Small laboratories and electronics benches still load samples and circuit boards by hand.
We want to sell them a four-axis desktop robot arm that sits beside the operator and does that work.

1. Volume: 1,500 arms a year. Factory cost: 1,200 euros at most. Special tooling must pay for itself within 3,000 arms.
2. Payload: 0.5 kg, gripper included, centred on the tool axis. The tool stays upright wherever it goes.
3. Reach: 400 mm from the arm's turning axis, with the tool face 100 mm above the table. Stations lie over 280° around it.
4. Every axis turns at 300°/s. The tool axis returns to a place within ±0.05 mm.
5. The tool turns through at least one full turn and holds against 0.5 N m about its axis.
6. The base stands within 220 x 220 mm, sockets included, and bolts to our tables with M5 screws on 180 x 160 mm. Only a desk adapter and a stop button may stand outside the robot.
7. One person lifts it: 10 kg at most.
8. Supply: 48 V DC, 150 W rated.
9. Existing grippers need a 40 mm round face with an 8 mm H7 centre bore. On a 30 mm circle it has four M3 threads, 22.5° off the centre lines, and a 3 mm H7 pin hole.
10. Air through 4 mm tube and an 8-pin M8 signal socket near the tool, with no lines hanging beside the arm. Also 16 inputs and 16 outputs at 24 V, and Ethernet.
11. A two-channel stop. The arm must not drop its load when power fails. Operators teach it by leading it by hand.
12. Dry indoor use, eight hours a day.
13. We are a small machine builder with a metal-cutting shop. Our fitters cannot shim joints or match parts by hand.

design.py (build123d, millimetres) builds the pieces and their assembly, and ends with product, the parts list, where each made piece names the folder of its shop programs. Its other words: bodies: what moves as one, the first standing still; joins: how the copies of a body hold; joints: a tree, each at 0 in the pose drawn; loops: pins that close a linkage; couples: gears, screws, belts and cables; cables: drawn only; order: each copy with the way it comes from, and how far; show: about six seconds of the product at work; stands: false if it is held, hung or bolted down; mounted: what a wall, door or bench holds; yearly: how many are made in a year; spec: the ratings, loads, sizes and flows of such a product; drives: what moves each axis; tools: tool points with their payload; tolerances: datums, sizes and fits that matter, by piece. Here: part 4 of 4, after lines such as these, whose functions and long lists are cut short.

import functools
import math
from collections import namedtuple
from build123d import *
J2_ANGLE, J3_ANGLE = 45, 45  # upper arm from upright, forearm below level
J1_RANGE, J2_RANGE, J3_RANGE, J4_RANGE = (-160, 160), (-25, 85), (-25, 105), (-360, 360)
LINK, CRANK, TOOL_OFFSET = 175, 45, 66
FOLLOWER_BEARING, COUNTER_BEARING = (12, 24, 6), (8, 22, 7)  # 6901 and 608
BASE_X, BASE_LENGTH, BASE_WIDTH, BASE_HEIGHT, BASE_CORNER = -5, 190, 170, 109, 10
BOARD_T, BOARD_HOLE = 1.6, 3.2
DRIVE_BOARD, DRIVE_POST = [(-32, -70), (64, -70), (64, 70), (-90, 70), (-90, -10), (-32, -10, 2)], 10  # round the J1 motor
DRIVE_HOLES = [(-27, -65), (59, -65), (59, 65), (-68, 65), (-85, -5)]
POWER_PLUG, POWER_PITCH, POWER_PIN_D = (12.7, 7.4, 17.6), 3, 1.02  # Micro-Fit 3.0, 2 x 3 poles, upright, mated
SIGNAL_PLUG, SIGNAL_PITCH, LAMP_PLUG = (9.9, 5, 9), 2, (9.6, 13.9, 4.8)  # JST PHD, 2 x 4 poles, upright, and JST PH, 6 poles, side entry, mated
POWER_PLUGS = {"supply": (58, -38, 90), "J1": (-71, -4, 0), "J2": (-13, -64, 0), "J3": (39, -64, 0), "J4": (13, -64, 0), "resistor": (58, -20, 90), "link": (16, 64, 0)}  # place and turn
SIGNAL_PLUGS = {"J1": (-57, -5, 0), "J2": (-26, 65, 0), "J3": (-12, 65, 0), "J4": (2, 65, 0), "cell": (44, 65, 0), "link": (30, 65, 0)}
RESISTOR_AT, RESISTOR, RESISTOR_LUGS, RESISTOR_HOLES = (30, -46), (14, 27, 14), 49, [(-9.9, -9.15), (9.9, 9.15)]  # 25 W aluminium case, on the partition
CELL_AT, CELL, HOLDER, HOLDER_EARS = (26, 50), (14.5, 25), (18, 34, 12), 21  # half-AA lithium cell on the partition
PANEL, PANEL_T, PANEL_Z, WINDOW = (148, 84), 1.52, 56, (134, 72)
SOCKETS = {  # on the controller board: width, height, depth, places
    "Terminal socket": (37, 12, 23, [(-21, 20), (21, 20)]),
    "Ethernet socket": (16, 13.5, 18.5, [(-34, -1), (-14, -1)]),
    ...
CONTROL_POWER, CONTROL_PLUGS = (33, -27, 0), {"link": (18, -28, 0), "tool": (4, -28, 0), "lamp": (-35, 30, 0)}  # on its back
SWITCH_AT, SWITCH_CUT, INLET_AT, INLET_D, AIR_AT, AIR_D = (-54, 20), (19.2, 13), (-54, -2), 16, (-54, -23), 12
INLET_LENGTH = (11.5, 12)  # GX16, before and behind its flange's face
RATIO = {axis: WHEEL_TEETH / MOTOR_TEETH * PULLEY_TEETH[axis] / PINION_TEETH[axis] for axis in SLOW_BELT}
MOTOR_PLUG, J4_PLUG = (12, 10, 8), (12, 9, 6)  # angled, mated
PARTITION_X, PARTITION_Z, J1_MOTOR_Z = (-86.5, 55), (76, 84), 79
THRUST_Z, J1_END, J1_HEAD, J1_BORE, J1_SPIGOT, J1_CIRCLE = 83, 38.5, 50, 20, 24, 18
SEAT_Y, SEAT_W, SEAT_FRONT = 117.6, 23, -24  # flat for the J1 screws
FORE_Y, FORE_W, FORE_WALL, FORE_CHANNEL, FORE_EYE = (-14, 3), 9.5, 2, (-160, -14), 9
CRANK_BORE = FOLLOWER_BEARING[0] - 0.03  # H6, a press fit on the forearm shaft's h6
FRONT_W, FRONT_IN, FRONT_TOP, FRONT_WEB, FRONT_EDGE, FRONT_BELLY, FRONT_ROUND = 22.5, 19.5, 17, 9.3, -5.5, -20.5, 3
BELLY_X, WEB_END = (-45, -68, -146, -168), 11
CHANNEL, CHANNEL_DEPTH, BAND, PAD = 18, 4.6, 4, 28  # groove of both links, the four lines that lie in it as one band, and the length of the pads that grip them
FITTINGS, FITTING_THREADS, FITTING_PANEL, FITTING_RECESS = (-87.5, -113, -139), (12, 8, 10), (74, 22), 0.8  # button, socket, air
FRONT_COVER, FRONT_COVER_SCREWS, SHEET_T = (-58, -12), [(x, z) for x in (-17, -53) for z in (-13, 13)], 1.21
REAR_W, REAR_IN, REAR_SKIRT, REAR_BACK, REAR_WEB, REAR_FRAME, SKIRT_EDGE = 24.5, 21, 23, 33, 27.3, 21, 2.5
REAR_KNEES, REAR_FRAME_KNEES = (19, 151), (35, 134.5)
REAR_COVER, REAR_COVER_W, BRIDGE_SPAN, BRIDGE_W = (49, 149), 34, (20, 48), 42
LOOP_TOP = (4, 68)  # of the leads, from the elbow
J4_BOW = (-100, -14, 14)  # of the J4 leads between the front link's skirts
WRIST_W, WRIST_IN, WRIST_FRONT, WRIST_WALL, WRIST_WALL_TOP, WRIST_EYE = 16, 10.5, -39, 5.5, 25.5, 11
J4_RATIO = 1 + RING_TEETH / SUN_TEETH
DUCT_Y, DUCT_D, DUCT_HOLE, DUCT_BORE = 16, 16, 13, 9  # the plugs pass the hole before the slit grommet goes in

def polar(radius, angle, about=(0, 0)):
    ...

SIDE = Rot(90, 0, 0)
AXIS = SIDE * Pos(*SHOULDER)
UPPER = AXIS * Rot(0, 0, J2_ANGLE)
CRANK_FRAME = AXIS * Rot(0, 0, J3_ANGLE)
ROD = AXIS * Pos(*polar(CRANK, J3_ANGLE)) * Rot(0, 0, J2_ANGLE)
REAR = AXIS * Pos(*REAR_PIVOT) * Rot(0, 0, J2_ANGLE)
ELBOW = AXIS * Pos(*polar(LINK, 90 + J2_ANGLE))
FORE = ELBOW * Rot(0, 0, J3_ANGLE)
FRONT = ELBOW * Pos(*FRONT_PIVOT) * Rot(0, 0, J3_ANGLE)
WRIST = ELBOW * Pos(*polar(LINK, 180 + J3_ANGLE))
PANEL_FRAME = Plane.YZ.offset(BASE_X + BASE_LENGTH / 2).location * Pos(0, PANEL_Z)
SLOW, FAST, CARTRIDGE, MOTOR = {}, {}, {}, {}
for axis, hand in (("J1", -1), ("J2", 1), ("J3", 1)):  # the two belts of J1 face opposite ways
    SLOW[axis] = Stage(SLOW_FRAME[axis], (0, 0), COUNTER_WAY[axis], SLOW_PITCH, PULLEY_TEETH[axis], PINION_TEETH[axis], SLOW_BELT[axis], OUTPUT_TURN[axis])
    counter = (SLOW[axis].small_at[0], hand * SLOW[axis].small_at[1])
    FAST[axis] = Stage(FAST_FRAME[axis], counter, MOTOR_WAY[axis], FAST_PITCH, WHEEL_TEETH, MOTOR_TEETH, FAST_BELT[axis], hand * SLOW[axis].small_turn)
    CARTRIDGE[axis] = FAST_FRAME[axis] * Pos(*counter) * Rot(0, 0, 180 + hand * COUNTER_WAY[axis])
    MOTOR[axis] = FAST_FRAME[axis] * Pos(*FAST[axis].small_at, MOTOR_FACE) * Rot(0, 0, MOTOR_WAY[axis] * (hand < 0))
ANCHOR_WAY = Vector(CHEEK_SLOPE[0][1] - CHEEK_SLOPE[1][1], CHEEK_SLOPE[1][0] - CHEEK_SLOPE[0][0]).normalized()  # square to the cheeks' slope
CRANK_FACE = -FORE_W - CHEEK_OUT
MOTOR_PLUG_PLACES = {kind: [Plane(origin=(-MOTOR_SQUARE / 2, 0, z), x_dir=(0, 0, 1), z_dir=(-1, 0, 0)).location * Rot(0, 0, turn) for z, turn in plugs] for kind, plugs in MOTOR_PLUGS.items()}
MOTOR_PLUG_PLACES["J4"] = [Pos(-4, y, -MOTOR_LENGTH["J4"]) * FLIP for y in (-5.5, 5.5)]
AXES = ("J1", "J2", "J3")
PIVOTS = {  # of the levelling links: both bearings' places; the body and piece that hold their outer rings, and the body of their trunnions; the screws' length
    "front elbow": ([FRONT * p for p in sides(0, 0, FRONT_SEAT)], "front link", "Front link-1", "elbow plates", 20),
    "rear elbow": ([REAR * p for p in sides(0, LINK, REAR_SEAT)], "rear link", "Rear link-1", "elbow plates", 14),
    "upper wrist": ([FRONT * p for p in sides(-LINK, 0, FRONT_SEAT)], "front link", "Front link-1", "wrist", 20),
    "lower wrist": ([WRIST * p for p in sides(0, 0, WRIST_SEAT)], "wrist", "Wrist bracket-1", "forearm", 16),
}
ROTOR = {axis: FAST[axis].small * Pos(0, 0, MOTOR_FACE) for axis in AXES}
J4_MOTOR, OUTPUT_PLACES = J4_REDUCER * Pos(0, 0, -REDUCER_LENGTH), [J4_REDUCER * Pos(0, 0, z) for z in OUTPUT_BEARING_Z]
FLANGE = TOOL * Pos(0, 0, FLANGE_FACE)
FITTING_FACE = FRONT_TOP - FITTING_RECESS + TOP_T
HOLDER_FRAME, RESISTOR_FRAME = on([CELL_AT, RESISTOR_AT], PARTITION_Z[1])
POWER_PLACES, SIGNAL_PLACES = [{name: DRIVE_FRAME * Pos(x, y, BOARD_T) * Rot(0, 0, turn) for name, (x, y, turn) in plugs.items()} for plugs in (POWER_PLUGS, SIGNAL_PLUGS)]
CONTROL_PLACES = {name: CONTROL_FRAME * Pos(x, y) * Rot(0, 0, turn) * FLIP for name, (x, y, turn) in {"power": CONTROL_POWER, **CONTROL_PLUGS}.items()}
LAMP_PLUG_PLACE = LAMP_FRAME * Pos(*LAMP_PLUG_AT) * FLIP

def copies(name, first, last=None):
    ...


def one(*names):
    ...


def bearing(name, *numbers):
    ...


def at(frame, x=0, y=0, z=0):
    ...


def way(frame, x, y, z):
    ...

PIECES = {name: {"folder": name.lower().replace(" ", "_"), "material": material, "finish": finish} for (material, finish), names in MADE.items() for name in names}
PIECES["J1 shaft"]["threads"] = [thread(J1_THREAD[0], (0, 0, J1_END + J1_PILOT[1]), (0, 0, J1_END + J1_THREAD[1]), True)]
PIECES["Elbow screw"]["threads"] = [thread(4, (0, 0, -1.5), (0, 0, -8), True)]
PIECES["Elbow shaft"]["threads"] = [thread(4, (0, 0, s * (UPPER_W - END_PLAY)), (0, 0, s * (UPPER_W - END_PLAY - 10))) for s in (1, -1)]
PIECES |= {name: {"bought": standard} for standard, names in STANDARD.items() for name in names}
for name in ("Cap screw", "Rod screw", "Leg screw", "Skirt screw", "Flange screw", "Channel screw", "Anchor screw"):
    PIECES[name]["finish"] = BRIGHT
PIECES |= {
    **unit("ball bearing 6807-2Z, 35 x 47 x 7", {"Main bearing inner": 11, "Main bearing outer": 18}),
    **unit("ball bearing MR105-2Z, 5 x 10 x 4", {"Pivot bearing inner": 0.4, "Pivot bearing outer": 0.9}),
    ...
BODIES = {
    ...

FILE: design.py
    "turret": [*one("Turret", "J1 shaft", "J1 spacer", "Lock nut", "Stop pin", "Thrust shaft washer", "J1 pulley", "Pulley dowel", "Turret dowel", "Left cover", "Right cover", "Motor cover",
                    "J2 first belt", "J2 second belt", "J3 first belt", "J3 second belt"),
               *copies("Main bearing inner", 1, 2), *copies("Main bearing outer", 3, 4), *copies("Pulley screw", 1, 4), *copies("Turret screw", 1, 4), *copies("Cartridge", 1, 2),
               *copies("Cartridge screw", 1, 6), *copies("Counter bearing outer", 3, 6), *copies("Arm servo case", 1, 2), *copies("Motor screw", 1, 8), *copies("Motor bracket", 1, 2),
               *copies("Bracket screw", 1, 4), *copies("Bracket dowel", 1, 2), *copies("Ring cover", 1, 2), *copies("Ring screw", 1, 8), *copies("Cover screw", 1, 6), *copies("Anchor pin", 1, 2),
               *copies("Anchor screw", 1, 2), *copies("Pivot bearing inner", 5, 6), *copies("Cable bush", 1, 2)],
    "upper arm": [*one("Upper arm", "Shoulder shaft", "Follower", "Shoulder dowel", "Follower ring", "Elbow shaft", "Elbow sleeve", "Pulley"), "Pulley dowel-2", *copies("Pulley screw", 5, 8),
                  *copies("Shoulder screw", 1, 4), *copies("Follower screw", 1, 4), *copies("Main bearing inner", 3, 4),
                  *[c for name in ("Follower bearing outer", "Elbow screw", "Elbow bush", "Elbow spacer", "Elbow bearing inner", "Plate bearing inner") for c in copies(name, 1, 2)]],

    "crank": [*one("Crank", "Forearm shaft", "Follower sleeve", "Crank sleeve", "Crank key", "Crank washer", "Crank screw", "Rod pin", "Rod bush", "Rod screw"), "Pulley-2", "Pulley dowel-3",
              *copies("Pulley screw", 9, 12), *copies("Follower bearing inner", 1, 2), *copies("Rod bearing inner", 1, 2)],
    "thrust cage": one("Thrust balls"),
    "rod": [*one("Drive rod"), *copies("Rod bearing outer", 1, 4)],
    "forearm": [*one("Forearm"), "Rod pin-2", "Rod bush-2", "Rod screw-2", *copies("Rod bearing inner", 3, 4), *copies("Elbow bearing outer", 1, 2)],
    "elbow plates": [*one("Left elbow plate", "Right elbow plate", "Pin sleeve"), *copies("Plate bearing outer", 1, 2)],
    "rear link": [*one("Rear link", "Left link end", "Right link end", "Rear channel cover", "Cable bridge"), *copies("Leg screw", 1, 4), *copies("Leg dowel", 1, 4), *copies("Channel screw", 1, 4),
                  *copies("Bridge screw", 1, 2), *copies("Cable pad", 1, 2), *copies("Elbow cap", 3, 4), *copies("Cap screw", 7, 12), *copies("Pivot bearing outer", 5, 6)],
    "front link": [*one("Front link", "Front channel cover", "Fitting plate", "Teach button", "Signal socket", "Air fitting"), "Cable pad-3", *copies("Channel screw", 5, 8), *copies("Elbow cap", 1, 2),
                   *copies("Link cap", 1, 2), *copies("Cap screw", 1, 6), *copies("Cap screw", 13, 18)],
    "wrist": [*one("Wrist bracket", "Grommet", "Motor plate", "J4 servo case", "J4 reducer case", "Wrist housing", "Vent cap"), "Pin sleeve-2", *copies("Wrist cap", 1, 2), *copies("Cap screw", 19, 24),
              *copies("Wrist screw", 1, 2), *copies("Wrist dowel", 1, 2), *copies("J4 screw", 1, 4), *copies("Skirt screw", 1, 2), *copies("Vent screw", 1, 2), *copies("Output bearing outer", 1, 2)],
    "flange": [*one("Tool flange", "Flange key", "Flange screw", "J4 reducer shaft"), *copies("Output bearing inner", 1, 2)],
    "J4 rotor": one("J4 servo shaft"),
}
CARTRIDGES, COUNTERSHAFTS, PINIONS, PULLEYS, SLEEVES = [[f"J1 {name.lower()}-1", *copies(name, 1, 2)] for name in ("Cartridge", "Countershaft", "Pinion", "Pulley", "Counter sleeve")]
TRUNNIONS = copies("Elbow trunnion", 1, 4) + copies("Wrist trunnion", 1, 4)
PIN_SCREWS = copies("Pin screw", 1, 2) + copies("Rear pin screw", 1, 2) + copies("Pin screw", 3, 4) + copies("Wrist pin screw", 1, 2)
DRIVE_PARTS = copies("Power plug", 1, len(POWER_PLUGS)) + copies("Signal plug", 1, len(SIGNAL_PLUGS))
CONTROL_PARTS = copies("Power plug", len(POWER_PLUGS) + 1) + copies("Signal plug", len(SIGNAL_PLUGS) + 1, len(SIGNAL_PLUGS) + len(CONTROL_PLUGS))
PANEL_SOCKETS = [c for name, row in SOCKETS.items() for c in copies(name, 1, len(row[3]))]
# Every screw of a drive, pivot or motor is set with medium threadlocker, which is listed as no join
JOINS = [
    *[[post, "Foot plate-1", "press"] for post in copies("Drive standoff", 1, len(DRIVE_HOLES))], *[[post, "Rear panel-1", "press"] for post in copies("Controller standoff", 1, 4)],
    *[[plug, "Drive board-1", "solder"] for plug in DRIVE_PARTS], *[[part, "Controller board-1", "solder"] for part in CONTROL_PARTS + PANEL_SOCKETS],
    ["Lamp plug-1", "Lamp board-1", "solder"], ["Power switch-1", "Rear panel-1", "snap"], ["Cell-1", "Cell holder-1", "snap"], ["Lamp ring-1", "Front top cover-1", "glue"], ["Lamp mask-1", "Lamp ring-1", "glue"],
    ["Stop pin-1", "J1 shaft-1", "press"], ["Turret dowel-1", "J1 shaft-1", "press"], ["Thrust shaft washer-1", "J1 shaft-1", "press"], ["Shoulder dowel-1", "Shoulder shaft-1", "press"],
    ["Crank-1", "Forearm shaft-1", "press"], ["Flange key-1", "J4 reducer shaft-1", "press"],
    *[[f"Pulley dowel-{k}", shaft, "press"] for k, shaft in enumerate(one("J1 shaft", "Shoulder shaft", "Forearm shaft"), 1)], *[[pin, "Turret-1", "press"] for pin in copies("Bracket dowel", 1, 2)],
    *[[part, shaft, "press"] for k, shaft in enumerate(COUNTERSHAFTS) for part in (PINIONS[k], f"Wheel dowel-{k + 1}")],
    *[[f"Leg dowel-{k}", "Left link end-1" if k < 3 else "Right link end-1", "press"] for k in range(1, 5)], *[[pin, "Wrist bracket-1", "press"] for pin in copies("Wrist dowel", 1, 2)],
    *[[f"Main bearing inner-{k}", shaft, "press"] for k, shaft in enumerate(one("J1 shaft", "J1 shaft", "Shoulder shaft", "Follower"), 1)],
    *[[f"Main bearing outer-{k}", housing, "press"] for k, housing in enumerate(one("J1 housing", "J1 housing", "Turret", "Turret"), 1)],
    *[[f"Counter bearing outer-{k + 1}", CARTRIDGES[k // 2], "press"] for k in range(6)], ["Follower bearing outer-1", "Upper arm-1", "press"],
    *[[outer, "Forearm-1", "press"] for outer in copies("Elbow bearing outer", 1, 2)], *[[outer, "Drive rod-1", "press"] for outer in copies("Rod bearing outer", 1, 4)],
    *[join for k, side in enumerate(("Left", "Right"), 1) for join in ([f"Plate bearing outer-{k}", f"{side} elbow plate-1", "press"], [f"Plate bearing inner-{k}", f"Elbow bush-{k}", "press"],
                                                                      [f"Pivot bearing outer-{k + 4}", f"{side} link end-1", "press"], [f"Pivot bearing inner-{k + 4}", f"Anchor pin-{k}", "press"])],
    *[[f"Cable pad-{k}", cover, "glue"] for k, cover in enumerate(one("Cable bridge", "Rear channel cover", "Front channel cover"), 1)],
    ["Grommet-1", "Wrist bracket-1", "press"], ["Cable bush-1", "Turret-1", "snap"], ["Cable bush-2", "J1 pulley-1", "snap"],
]
for k, (_, outer_body, link, inner_body, _) in enumerate(PIVOTS.values(), 1):
    BODIES[inner_body] += [f"Flanged bearing inner-{k}", f"Pivot bearing inner-{k}", *TRUNNIONS[2 * k - 2:2 * k], *PIN_SCREWS[2 * k - 2:2 * k]]
    BODIES[outer_body] += [f"Flanged bearing outer-{k}", f"Pivot bearing outer-{k}"]
    JOINS.append([f"Pivot bearing outer-{k}", link, "glue"])  # retaining compound, which sets with the ring where it has come to lie

UP, DOWN, TO_LEFT, TO_RIGHT, REARWARD, FORWARD = [0, 0, 1], [0, 0, -1], [0, -1, 0], [0, 1, 0], [1, 0, 0], [-1, 0, 0]


def hinge(name, carrier, body, frame, axis=TO_LEFT, **words):
    return {"name": name, "type": "hinge", "on": carrier, "moves": body, "at": at(frame), "axis": axis, **words}


# The controller also keeps J3 within 60 degrees of J2, where the links of the parallelograms stay apart and the reach is 440; the ranges are given singly
JOINTS = [
    hinge("J1", "base", "turret", Pos(0, 0, BASE_HEIGHT), UP, range=list(J1_RANGE)),
    hinge("J2", "turret", "upper arm", AXIS, range=[a - J2_ANGLE for a in J2_RANGE]),
    hinge("J3", "turret", "crank", AXIS, range=[a - J3_ANGLE for a in J3_RANGE]),
    hinge("elbow", "upper arm", "forearm", ELBOW),
    hinge("crank pin", "crank", "rod", ROD),
    hinge("plates", "upper arm", "elbow plates", ELBOW),
    hinge("anchor", "turret", "rear link", REAR),
    hinge("front elbow", "elbow plates", "front link", FRONT),
    hinge("wrist pivot", "forearm", "wrist", WRIST),
    hinge("J4", "wrist", "flange", FLANGE, UP, range=list(J4_RANGE)),
    hinge("J4 rotor", "wrist", "J4 rotor", J4_MOTOR, UP),
    hinge("thrust cage", "base", "thrust cage", Pos(0, 0, THRUST_Z), UP),  # it rolls at half the turret's speed, and is left free
]
LOOPS = [{"between": pair, "at": at(frame, x, y), "axis": TO_LEFT} for pair, frame, x, y in
         ((["rod", "forearm"], ROD, 0, LINK), (["rear link", "elbow plates"], REAR, 0, LINK), (["front link", "wrist"], FRONT, -LINK, 0))]
COUPLES, ROTORS = [], {"J1": "J1 servo shaft-1", "J2": "Arm servo shaft-1", "J3": "Arm servo shaft-2"}
for k, axis in enumerate(AXES, 1):
    carrier, along = ("base", UP) if axis == "J1" else ("turret", TO_LEFT)
    BODIES[f"{axis} countershaft"] = [COUNTERSHAFTS[k - 1], PINIONS[k - 1], SLEEVES[k - 1], *[f"{name}-{k}" for name in ("Wheel", "Wheel dowel", "End washer", "End screw")],
                                      *copies("Wheel screw", 4 * k - 3, 4 * k), *copies("Counter bearing inner", 2 * k - 1, 2 * k)]
    BODIES[f"{axis} rotor"] = [ROTORS[axis], f"Motor pulley-{k}", f"Pulley set screw-{k}"]
    JOINTS += [hinge(f"{axis} countershaft", carrier, f"{axis} countershaft", CARTRIDGE[axis], along), hinge(f"{axis} rotor", carrier, f"{axis} rotor", ROTOR[axis], along)]
    COUPLES += [{"follows": f"{axis} countershaft", "drive": axis, "between": [PINIONS[k - 1], PULLEYS[k - 1]], "belt": f"{axis} second belt-1"},
                {"follows": f"{axis} rotor", "drive": f"{axis} countershaft", "between": [f"Motor pulley-{k}", f"Wheel-{k}"], "belt": f"{axis} first belt-1"}]
COUPLES.append({"follows": "J4 rotor", "drive": "J4", "ratio": J4_RATIO, "between": one("J4 servo shaft", "J4 reducer shaft"), "unit": True})


def put(names, side, travel=40, **words):
    return {"put": [names] if isinstance(names, str) else names, "from": side, "travel": travel, **words}


def group(name, first, *steps):
    return {"group": name, "steps": [{"put": [first]}, *steps]}


def each_side(left, right, travel=30):
    return [put(left, TO_LEFT, travel), put(right, TO_RIGHT, travel)]


def wound(belt):
    # The belts are endless: each is slipped over its pulleys with the cartridge or motor slid inward, and tensioned in their slots
    return {"put": [belt], "in_place": "wound"}


def pivot_steps(k, cap_name, first_cap):
    """The trunnions of the kth pivot through its bores, then their bearings, screws and caps."""
    pair = slice(2 * k - 2, 2 * k)
    return [*each_side(*TRUNNIONS[pair]), *each_side(bearing("Flanged", k), bearing("Pivot", k)), *each_side(*PIN_SCREWS[pair]), *each_side(*copies(cap_name, first_cap, first_cap + 1)),
            *each_side(copies("Cap screw", 6 * k - 5, 6 * k - 3), copies("Cap screw", 6 * k - 2, 6 * k))]


def rod_joint(k):
    return [put(f"Rod pin-{k}", TO_RIGHT), put(f"Rod bush-{k}", TO_LEFT), put(f"Rod screw-{k}", TO_LEFT)]


def cartridge_groups(k, out, back):
    """A countershaft in its cartridge. On J1 the pinion goes on last, beyond the bearings."""
    pinion = [put(PINIONS[k - 1], back, 60)]
    return [group(f"countershaft {k}", COUNTERSHAFTS[k - 1], put(f"Wheel dowel-{k}", out), *pinion * (k > 1)),
            group(f"cartridge {k}", CARTRIDGES[k - 1], put(bearing("Counter", 2 * k - 1), out), put(SLEEVES[k - 1], back), put(bearing("Counter", 2 * k), back), put(f"@countershaft {k}", out, 80),
                  *pinion * (k == 1), put(f"End washer-{k}", back), put(f"End screw-{k}", back))]


def hub_steps(part, screw, k, out):
    return [put(part, out), put(copies(screw, 4 * k - 3, 4 * k), out)]


def motor_pulley_steps(axis, out):
    k = AXES.index(axis) + 1
    return [put(f"Motor pulley-{k}", out), put(f"Pulley set screw-{k}", way(ROTOR[axis], 1, 0, 0), 10)]


def arm_drive(axis, out, back):
    """Each belt is drawn tight by a spring balance on the cartridge or bracket while their screws are tightened."""
    k = AXES.index(axis) + 1
    return [
        put(f"Pulley dowel-{k}", out), *hub_steps(PULLEYS[k - 1], "Pulley screw", k, out),
        *cartridge_groups(k, out, back), put(f"@cartridge {k}", out, 50), wound(f"{axis} second belt-1"), put(copies("Cartridge screw", 3 * k - 5, 3 * k - 3), out),
        *hub_steps(f"Wheel-{k}", "Wheel screw", k, out), put(f"Bracket dowel-{k - 1}", out),
        group(f"{axis} motor", f"Motor bracket-{k - 1}", put([f"Arm servo case-{k - 1}", ROTORS[axis]], back), put(copies("Motor screw", 4 * k - 7, 4 * k - 4), out), *motor_pulley_steps(axis, out)),
        put(f"@{axis} motor", REARWARD, 80), wound(f"{axis} first belt-1"), put(copies("Bracket screw", 2 * k - 3, 2 * k - 2), out)]


ALONG_UPPER, ABOVE_FORE, BELOW_FORE, BEHIND_UPPER = way(UPPER, 0, 1, 0), way(FORE, 0, 1, 0), way(FORE, 0, -1, 0), way(UPPER, 1, 0, 0)
ORDER = [  # the base stays open below and behind until the leads are laid: their plugs go into the boards of the rear panel and the foot plate just before these are closed
    {"put": one("Base shell")},
    group("J1 shaft", "J1 shaft-1", put("Stop pin-1", FORWARD), put("Turret dowel-1", UP), put("Pulley dowel-1", DOWN), put(one("Thrust shaft washer", "Thrust balls", "Thrust housing washer"), DOWN, 70)),
    group("J1 housing", "J1 housing-1", put(bearing("Main", 1), UP)),
    *cartridge_groups(1, UP, DOWN),
    group("J1 drive", "Partition-1", put("@J1 housing", DOWN), put(copies("Housing screw", 1, 4), DOWN), put("@J1 shaft", UP, 80),  # a tube backs the upper bearing's inner ring from below
          put(bearing("Main", 2), DOWN), put("J1 spacer-1", DOWN), put("Lock nut-1", DOWN),  # the lower bearing is pressed on both rings at once, with the shaft's head on the anvil
          *hub_steps("J1 pulley-1", "Pulley screw", 1, DOWN), put("@cartridge 1", DOWN, 70), wound("J1 second belt-1"), put(copies("J1 cartridge screw", 1, 4), UP),
          *hub_steps("Wheel-1", "Wheel screw", 1, UP), put(one("J1 servo case", "J1 servo shaft"), DOWN), *motor_pulley_steps("J1", UP), wound("J1 first belt-1"), put(copies("J1 motor screw", 1, 4), UP),
          put("Stop block-1", UP), put(copies("Stop screw", 1, 4), UP)),
    put("@J1 drive", UP, 120), put(copies("Partition screw", 1, 4), UP), put(copies("Top post", 1, 4) + copies("Lamp post", 1, 2), UP),
    put(one("Cell holder", "Braking resistor"), UP), put(copies("Holder screw", 1, 2) + copies("Resistor screw", 1, 2), UP), put("Cell-1", UP),
    group("lamp board", "Lamp board-1", put("Lamp plug-1", DOWN)), put("@lamp board", UP), put(copies("Board screw", 6, 7), UP),
    group("top", "Front top cover-1", put("Lamp ring-1", DOWN), put("Lamp mask-1", UP)), put("@top", UP), put("Rear top cover-1", UP), put(copies("Top screw", 1, 8), UP),
    put("Turret-1", UP), put(copies("Turret screw", 1, 4), UP, 30),
    group("upper arm", "Upper arm-1", put(bearing("Follower", 1), TO_RIGHT)), put("@upper arm", ALONG_UPPER, 90),
    group("shoulder shaft", "Shoulder shaft-1", put("Shoulder dowel-1", TO_RIGHT)),
    put("@shoulder shaft", TO_LEFT), put(copies("Shoulder screw", 1, 4), TO_LEFT), put("Follower-1", TO_RIGHT), *each_side(bearing("Main", 3), bearing("Main", 4)),
    put("Follower sleeve-1", TO_RIGHT), put(bearing("Follower", 2), TO_RIGHT), put("Follower ring-1", TO_RIGHT), put(copies("Follower screw", 1, 4), TO_RIGHT),
    *each_side("Ring cover-1", "Ring cover-2"), *each_side(copies("Ring screw", 1, 4), copies("Ring screw", 5, 8)),
    group("rod", "Drive rod-1", put(bearing("Rod", 1, 3), TO_LEFT), put(bearing("Rod", 2, 4), TO_LEFT)),
    group("crank", "Crank-1", put("@rod", way(CRANK_FRAME, 1, 0, 0)), *rod_joint(1)),
    {"put": ["Crank sleeve-1"], "path": [[0, -3, 0], [-70, 0, 0]]}, put("@crank", BEHIND_UPPER, 70), put("Forearm shaft-1", TO_RIGHT, 70), put("Crank key-1", TO_LEFT, 70),
    put("Crank washer-1", FORWARD, 70), put("Crank screw-1", TO_LEFT, 70),
    *arm_drive("J2", TO_LEFT, TO_RIGHT), *arm_drive("J3", TO_RIGHT, TO_LEFT),
    group("forearm", "Forearm-1", put(bearing("Elbow", 1), TO_LEFT), put("Elbow sleeve-1", TO_RIGHT), put(bearing("Elbow", 2), TO_RIGHT)),
    put("@forearm", ALONG_UPPER), *rod_joint(2),
    group("left plate", "Left elbow plate-1", put(bearing("Plate", 1), TO_LEFT), put("Elbow bush-1", TO_RIGHT)),
    group("right plate", "Right elbow plate-1", put(bearing("Plate", 2), TO_RIGHT), put("Elbow bush-2", TO_LEFT)),
    put("@left plate", UP), put("@right plate", UP), put("Elbow shaft-1", TO_LEFT, 50), *each_side("Elbow spacer-1", "Elbow spacer-2"), *each_side("Elbow screw-1", "Elbow screw-2"),
    group("left end", "Left link end-1", put(copies("Leg dowel", 1, 2), TO_RIGHT), put(bearing("Pivot", 5), TO_LEFT)),
    group("right end", "Right link end-1", put(copies("Leg dowel", 3, 4), TO_LEFT), put(bearing("Pivot", 6), TO_RIGHT)),
    group("rear link", "Rear link-1", *each_side("@left end", "@right end"), *each_side(copies("Leg screw", 1, 2), copies("Leg screw", 3, 4))),
    put("@rear link", BEHIND_UPPER, 60), *each_side("Anchor pin-1", "Anchor pin-2"), put(copies("Anchor screw", 1, 2), way(SIDE, *ANCHOR_WAY), 15), *pivot_steps(2, "Elbow cap", 3),
    group("motor plate", "Motor plate-1", put(one("J4 reducer case", "J4 reducer shaft", "J4 servo case", "J4 servo shaft") + bearing("Output", 1, 2), UP), put(copies("J4 screw", 1, 4), DOWN),
          put("Flange key-1", TO_RIGHT, 10)),
    group("wrist", "Wrist bracket-1", put(copies("Wrist dowel", 1, 2), DOWN), put("@motor plate", DOWN, 70), put(copies("Wrist screw", 1, 2), DOWN), put("Tool flange-1", DOWN), put("Flange screw-1", REARWARD, 10)),
    put("@wrist", FORWARD), *pivot_steps(4, "Wrist cap", 1),
    group("front cover", "Front channel cover-1", put("Cable pad-3", ABOVE_FORE)),
    group("front link", "Front link-1", put("Fitting plate-1", ABOVE_FORE), put(one("Teach button", "Signal socket", "Air fitting"), ABOVE_FORE), put("@front cover", BELOW_FORE),
          put(copies("Channel screw", 5, 8), BELOW_FORE)),
    put(copies("Pin sleeve", 1, 2), UP), put("@front link", ABOVE_FORE, 60), *pivot_steps(1, "Elbow cap", 1), *pivot_steps(3, "Link cap", 1),
    {"put": one("Grommet"), "path": [[-8, 0, 0], [0, 0, 30]]},
    group("wrist housing", "Wrist housing-1", put("Vent cap-1", UP), put(copies("Vent screw", 1, 2), REARWARD)), put("@wrist housing", UP, 90), *each_side("Skirt screw-1", "Skirt screw-2"),
    group("bridge", "Cable bridge-1", put("Cable pad-1", way(UPPER, -1, 0, 0))), group("rear cover", "Rear channel cover-1", put("Cable pad-2", way(UPPER, -1, 0, 0))),
    put("@bridge", BEHIND_UPPER), put("@rear cover", BEHIND_UPPER), put(copies("Channel screw", 1, 4) + copies("Bridge screw", 1, 2), BEHIND_UPPER),
    put("Cable bush-1", UP, 15), put("Cable bush-2", DOWN, 15),
    put("Motor cover-1", REARWARD, 60), *each_side("Left cover-1", "Right cover-1", 60), *each_side(copies("Cover screw", 1, 3), copies("Cover screw", 4, 6)),
    group("controller", "Controller board-1", put(PANEL_SOCKETS, REARWARD), put(CONTROL_PARTS, FORWARD)),
    group("rear panel", "Rear panel-1", put(copies("Controller standoff", 1, 4) + one("Power switch", "Air inlet"), REARWARD), put(one("Power inlet", "Air nut"), FORWARD),
          put("Inlet nut-1", REARWARD), put("@controller", FORWARD), put(copies("Board screw", 8, 11), FORWARD)),
    put("@rear panel", REARWARD, 45), put(copies("Panel screw", 1, 4), REARWARD),
    group("drive board", "Drive board-1", put(DRIVE_PARTS, UP)),
    group("foot", "Foot plate-1", put(copies("Drive standoff", 1, 5), DOWN), put("@drive board", UP), put(copies("Board screw", 1, 5), UP)),
    put("@foot", DOWN), put(copies("Foot screw", 1, 4), DOWN),
]


# ---- Electrics
# 48 V, 5 A: desk supply -> Power inlet -> Power switch -> "supply" plug -> 6.3 A fuse -> the four servo bridges (6 A peak each; AWG 20 cores, J4 AWG 22).
#   Over 52 V a chopper switches in the Braking resistor: 180 W for the 130 W that all axes can feed back, and about 3 W in the mean.
# 24 V, 1 A, safety rail: step-down on the drive board; stop circuit, gate drivers, the controller's 3.3 V and the two brakes (0.17 A to lift, then held at half the voltage).
# 24 V, 2.3 A, user rail: a step-down of its own. I/O terminals, conveyor encoder and tool socket each have a resettable fuse; the outputs are short-proof high-side switches, 0.5 A each.
# 5 V, 1 A: step-down on the drive board; its processor and the encoders. 5 V, 2 A: from the user rail, on the controller; lamp, and behind resettable fuses USB and the conveyor encoder.
# 3.6 V: the cell keeps the encoders' turn counts.
# J1 motor: bridge 1, power lead J1; its encoder: RS-485 port 1, encoder lead J1. It has no brake: a relay shorts its windings whenever the drives are off.
# J2 and J3 motors and their brakes: bridges and brake switches 2 and 3, power leads (U, V, W, and two AWG 24 brake cores); their encoders: ports 2 and 3, encoder leads.
# J4 motor: bridge 4, power lead J4; its encoder: port 4, encoder lead J4. Its axis is upright and needs no brake.
# Stop button: two channels, Stop socket -> signal link -> one force-guided relay each. Both processors read both channels, and the axes brake under power (J1 in 0.1 s from full speed).
#   After 0.25 s the relays drop, and their contacts in series take the supply from gate drivers and brakes. They stay dropped until both have been seen open and a reset is given.
# The desk supply and the stop button stand beside the robot on leads of their own, and are left out
# Tool socket: tool lead, 24 V, two inputs and two outputs; its seventh core and 24 V go on to the Teach button. Lamp: lamp lead.
# Air: Air inlet -> tube 4 x 2.5 -> Air fitting, without a valve; the tube is the last of the cables
# The leads are made and tested with both plugs on. The plugs pass the J1 shaft one by one before its slit bushes go in, and the grooves are open until their covers go on.
# Nothing ties the leads at the J1 shaft: they twist over 0.3 m and more, from their loops in the base to the motors and the Cable bridge. The loops let panel and foot plate come off 50 mm, plugged.
WORLD, BEND, BUNDLE_R, RUN, LOW_RUN = Location(), 3.5, 6, 21.5, 17  # least radius in diameters; the ring of leads in the J1 shaft; heights of their runs over the drive board
Station = namedtuple("Station", "body place heading", defaults=[None])


def via(body, frame, place, heading=None):
    """A place that a lead passes in a given direction or, without one, a corner that it rounds."""
    return Station(body, Vector(at(frame, *place)), heading and Vector(way(frame, *heading)))


def bends(*places, body="base", frame=WORLD):
    return [via(body, frame, place) for place in places]


def cable(d, *stations, finish="black rubber"):
    through = []
    for before, (body, place, heading), after in zip([None, *stations], stations, [*stations[1:], None]):
        come, go = [(b.place - a.place).normalized() if a and b else None for a, b in ((before, Station(body, place)), (Station(body, place), after))]
        if heading or not (come and go) or come.get_angle(go) < 1:
            through.append((body, place, heading or come or go))
        else:
            half = math.radians(come.get_angle(go)) / 2
            reach, rise = BEND * d * math.tan(half), BEND * d * (1 / math.cos(half) - 1)
            through += [(body, place - come * reach, come), *[(body, place + (go - come).normalized() * rise, come + go)] * (half > 0.4), (body, place + go * reach, go)]
    return {"d": d, "finish": finish, "through": [[body, [round(v, 2) for v in place], [round(v, 3) for v in heading.normalized()]] for body, place, heading in through]}


def plugged(place, size, height, aside=0):
    """Out of an upright plug to a corner so far from the board."""
    return bends((0, aside, size[2]), (0, aside, height), frame=place)


def service_loop(places, name, top, column, run=RUN):
    """From a plug of the drive board up to a height, over, and down a column to the run under the J1 pulley."""
    return [*plugged(places[name], POWER_PLUG if places is POWER_PLACES else SIGNAL_PLUG, top - DRIVE_POST - BOARD_T), *bends((*column, top), (*column, run))]


def up_j1(angle, top, run=RUN):
    x, y = polar(BUNDLE_R, angle)
    return [*bends((x, y, run)), via("turret", WORLD, (x, y, SEAT_Y - 3), UP), *bends((x, y, top), body="turret")]


def into_motor(axis, k, reach):
    """Into the kth plug of a motor, from a corner so far before it."""
    kind, body = {"J1": ("J1", "base"), "J4": ("J4", "wrist")}.get(axis, ("arm", "turret"))
    depth, _, height = J4_PLUG if axis == "J4" else MOTOR_PLUG
    return bends((depth / 2 + reach, 0, height / 2), (depth / 2, 0, height / 2), body=body, frame=MOTOR.get(axis, J4_MOTOR) * MOTOR_PLUG_PLACES[kind][k])


def up_the_arm(angle, w, run=RUN):
    """One line of the band, w from its middle: a bow between the cheeks takes up J2's swing, and the loop over the elbow the links' swing."""
    back, top = REAR_BACK - CHANNEL_DEPTH + BAND / 2, FRONT_WEB + CHANNEL_DEPTH - BAND / 2
    return [*up_j1(angle, 134, run), *bends((-20, 163, w), (15, 198, w), body="turret", frame=SIDE), via("turret", SIDE, (15, 215, w), (0, 1, 0)),
            *[via("rear link", REAR, (back, y, w), (0, 1, 0)) for y in (BRIDGE_SPAN[0] - 4, REAR_KNEES[1] + 4)], via("elbow plates", ELBOW, (*LOOP_TOP, w), (-1, 0, 0)),
            via("front link", FRONT, (2 - WEB_END, top, w), (-1, 0, 0)), via("front link", FRONT, (FRONT_COVER[0] - 8, top, w))]


def in_front_link(*places):
    return bends(*places, body="front link", frame=FRONT)


def to_fitting(k, w):
    return in_front_link((FITTINGS[0] + 6, -7, w), (FITTINGS[k], -7, 0), (FITTINGS[k], FITTING_FACE - 12, 0))


def to_j4(k, side):
    """A bow in the front link takes up the wrist's swing."""
    x, y, w = J4_BOW
    return [*in_front_link((x, y, side * w), (FITTINGS[2] - 6, 2, side * 6.5)),
            *bends((-17.5, 42, side * 2.1), (-17.5, DUCT_Y, side * 2.1), (WRIST_FRONT - 8, DUCT_Y, side * 2.1), body="wrist", frame=WRIST), *into_motor("J4", k, 4)]


def at_panel(place, depth, reach, aside=0, up=0):
    return bends(*[(place[0] + aside, place[1] + up, -depth - k * reach) for k in (0, 1)], frame=PANEL_FRAME)


def resistor_wire(side):
    x, lug = POWER_PLUGS["resistor"][0] + side * POWER_PITCH / 2, RESISTOR_AT[1] - side * (RESISTOR_LUGS / 2 - 1.5)
    z = PARTITION_Z[1] + RESISTOR[2] / 2
    return cable(1.6, *plugged(POWER_PLACES["resistor"], POWER_PLUG, 54, -side * POWER_PITCH / 2), *bends((x, -8, 65.6), (x, -8, 38), (x, 4, 38), (x, 4, z), (x, lug, z), (RESISTOR_AT[0] + 0.5, lug, z)),
                 finish="white plastic")


INLET_BACK = PANEL_T + INLET_LENGTH[1]
CABLES = [
    cable(2, *at_panel(INLET_AT, INLET_BACK, 12.5, up=3), *at_panel(SWITCH_AT, 18, 8, up=-2)[::-1], finish="red plastic"),
    cable(2, *at_panel(SWITCH_AT, 18, 10, 5, -2), *bends((62, -49, 38), (62, -29, 38), (62, -21, 62)), *plugged(POWER_PLACES["supply"], POWER_PLUG, 50.4, -1.5)[::-1], finish="red plastic"),
    cable(2, *at_panel(INLET_AT, INLET_BACK, 10, up=-3), *bends((66, -70, 51), (58, -70, 70)), *plugged(POWER_PLACES["supply"], POWER_PLUG, 58.4, 1.5)[::-1], finish="black plastic"),
    resistor_wire(-1), resistor_wire(1),
    cable(4, *plugged(POWER_PLACES["link"], POWER_PLUG, 52.4), *bends((42, 44, 64)), *plugged(CONTROL_PLACES["power"], POWER_PLUG, 34)[::-1]),
    cable(3.5, *plugged(SIGNAL_PLACES["link"], SIGNAL_PLUG, 59.4), *bends((48, 32, 71)), *plugged(CONTROL_PLACES["link"], SIGNAL_PLUG, 22.4)[::-1]),
    cable(2, *plugged(SIGNAL_PLACES["cell"], SIGNAL_PLUG, 56.4), *bends((58, 75, 68), (60, 75, 40), (60, 58, 40)), *bends((34, 8, 7), (HOLDER[0] / 2, 8, 7), frame=HOLDER_FRAME)),
    cable(2.5, *plugged(CONTROL_PLACES["lamp"], SIGNAL_PLUG, 20.4), *bends((50, -66, 86), (10, -66, 86), (-5, -38, 92)),
          *bends((45, 0, LAMP_PLUG[2] / 2), (LAMP_PLUG[0] / 2, 0, LAMP_PLUG[2] / 2), frame=LAMP_PLUG_PLACE)),
    cable(4.5, *plugged(POWER_PLACES["J1"], POWER_PLUG, 56.4), *bends((-85, -38, 68)), *into_motor("J1", 0, 21)),
    cable(3.5, *plugged(SIGNAL_PLACES["J1"], SIGNAL_PLUG, 40.4), *bends((-91, -17, 52)), *into_motor("J1", 1, 28)),
    cable(4.6, *service_loop(POWER_PLACES, "J2", 70, (24, -46)), *up_j1(-67.5, 160), *into_motor("J2", 0, 17)),
    cable(3.5, *service_loop(SIGNAL_PLACES, "J2", 62, (6, 53)), *up_j1(67.5, 160), *into_motor("J2", 1, 13)),
    cable(4.6, *service_loop(POWER_PLACES, "J3", 68, (43, -28)), *up_j1(-22.5, 125), *into_motor("J3", 0, 13)),
    cable(3.5, *service_loop(SIGNAL_PLACES, "J3", 70, (26, 46)), *up_j1(22.5, 146), *into_motor("J3", 1, 8)),
    cable(BAND, *service_loop(POWER_PLACES, "J4", 60, (-20, -48)), *up_the_arm(-112.5, 1.5 * BAND), *to_j4(1, 1)),
    cable(BAND, *service_loop(SIGNAL_PLACES, "J4", 54, (-26, 53)), *up_the_arm(112.5, -1.5 * BAND), *to_j4(0, -1)),
    cable(BAND, *plugged(CONTROL_PLACES["tool"], SIGNAL_PLUG, 24), *bends((48, 30, 64), (51, -4, 64), (51, -4, LOW_RUN)), *up_the_arm(157.5, -BAND / 2, LOW_RUN), *to_fitting(1, -3)),
    *[cable(1.2, *in_front_link((FITTINGS[1] + 2.5, FITTING_FACE - 12, w), (FITTINGS[1] + 2.5, 0, w), (FITTINGS[0], 0, w), (FITTINGS[0], FITTING_FACE - 14, w))) for w in (-2.2, 2.2)],
    cable(BAND, *at_panel(AIR_AT, 14, 25), *bends((51, -54, 64), (51, -11, 64), (51, -11, LOW_RUN)), *up_the_arm(-157.5, BAND / 2, LOW_RUN), *to_fitting(2, 4)),
]

# With 0.5 kg and the arm level, J2 carries 3.1 N m and J3 2.1; speeding up asks about 2 more. The levelling links take the moment of the wrist into the turret.
BELT_EFFICIENCY, REDUCER_EFFICIENCY = 0.95, 0.9
J4_TORQUE = 0.095 * J4_RATIO * REDUCER_EFFICIENCY
product = {
    "name": "Four-axis desktop robot arm",
    "yearly": 1500,
    "pieces": PIECES, "bodies": BODIES, "joins": JOINS, "joints": JOINTS, "loops": LOOPS, "couples": COUPLES, "cables": CABLES, "order": ORDER,
    "drives": [
        *[{"joint": axis, "by": [case, ROTORS[axis]], "rated": round(torque * RATIO[axis] * BELT_EFFICIENCY, 1), "peak": round(overload * torque * RATIO[axis] * BELT_EFFICIENCY), "speed": 300, "brake": axis != "J1"}
          for axis, case, torque, overload in (("J1", "J1 servo case-1", 0.239, 2.5), ("J2", "Arm servo case-1", 0.159, 2), ("J3", "Arm servo case-2", 0.159, 2))],  # the drive's current limit sets the peak
        {"joint": "J4", "by": one("J4 servo case", "J4 servo shaft"), "rated": round(J4_TORQUE, 2), "peak": round(2 * J4_TORQUE, 1), "speed": 300, "brake": False},  # limited to twice its rated current
    ],
    "tolerances": {"Crank": {"features": [{"at": [0, 0, 0], "d": CRANK_BORE, "size": "H6"}]},
                   "Forearm shaft": {"features": [{"at": [-FOLLOWER_BEARING[0] / 2, 0, CRANK_FACE + FORE_W], "size": "h6"}]}},
    "tools": [{"on": "Tool flange-1", "at": at(FLANGE), "payload_kg": 0.5}],
    "stands": False, "mounted": ["Foot plate-1"],
    "show": [
        {"move": {"J1": -80, "J2": -25, "J3": -30}, "seconds": 1},
        {"move": {"J2": 25, "J3": 10, "J4": -90}, "seconds": 0.8},
        {"move": {"J2": -40, "J3": -50}, "seconds": 0.9},
        {"move": {"J1": 85, "J4": 180}, "seconds": 1.4},
        {"move": {"J2": 15, "J3": 35}, "seconds": 0.9},
        {"move": {"J1": 0, "J2": 0, "J3": 0, "J4": 0}, "seconds": 1},
    ],
    "spec": {"grams": 8000, "volts": 48, "watts": 150, "mates": [["Foot plate-1", "holes 180x160"], ["Tool flange-1", "PCD 30"]]},
}
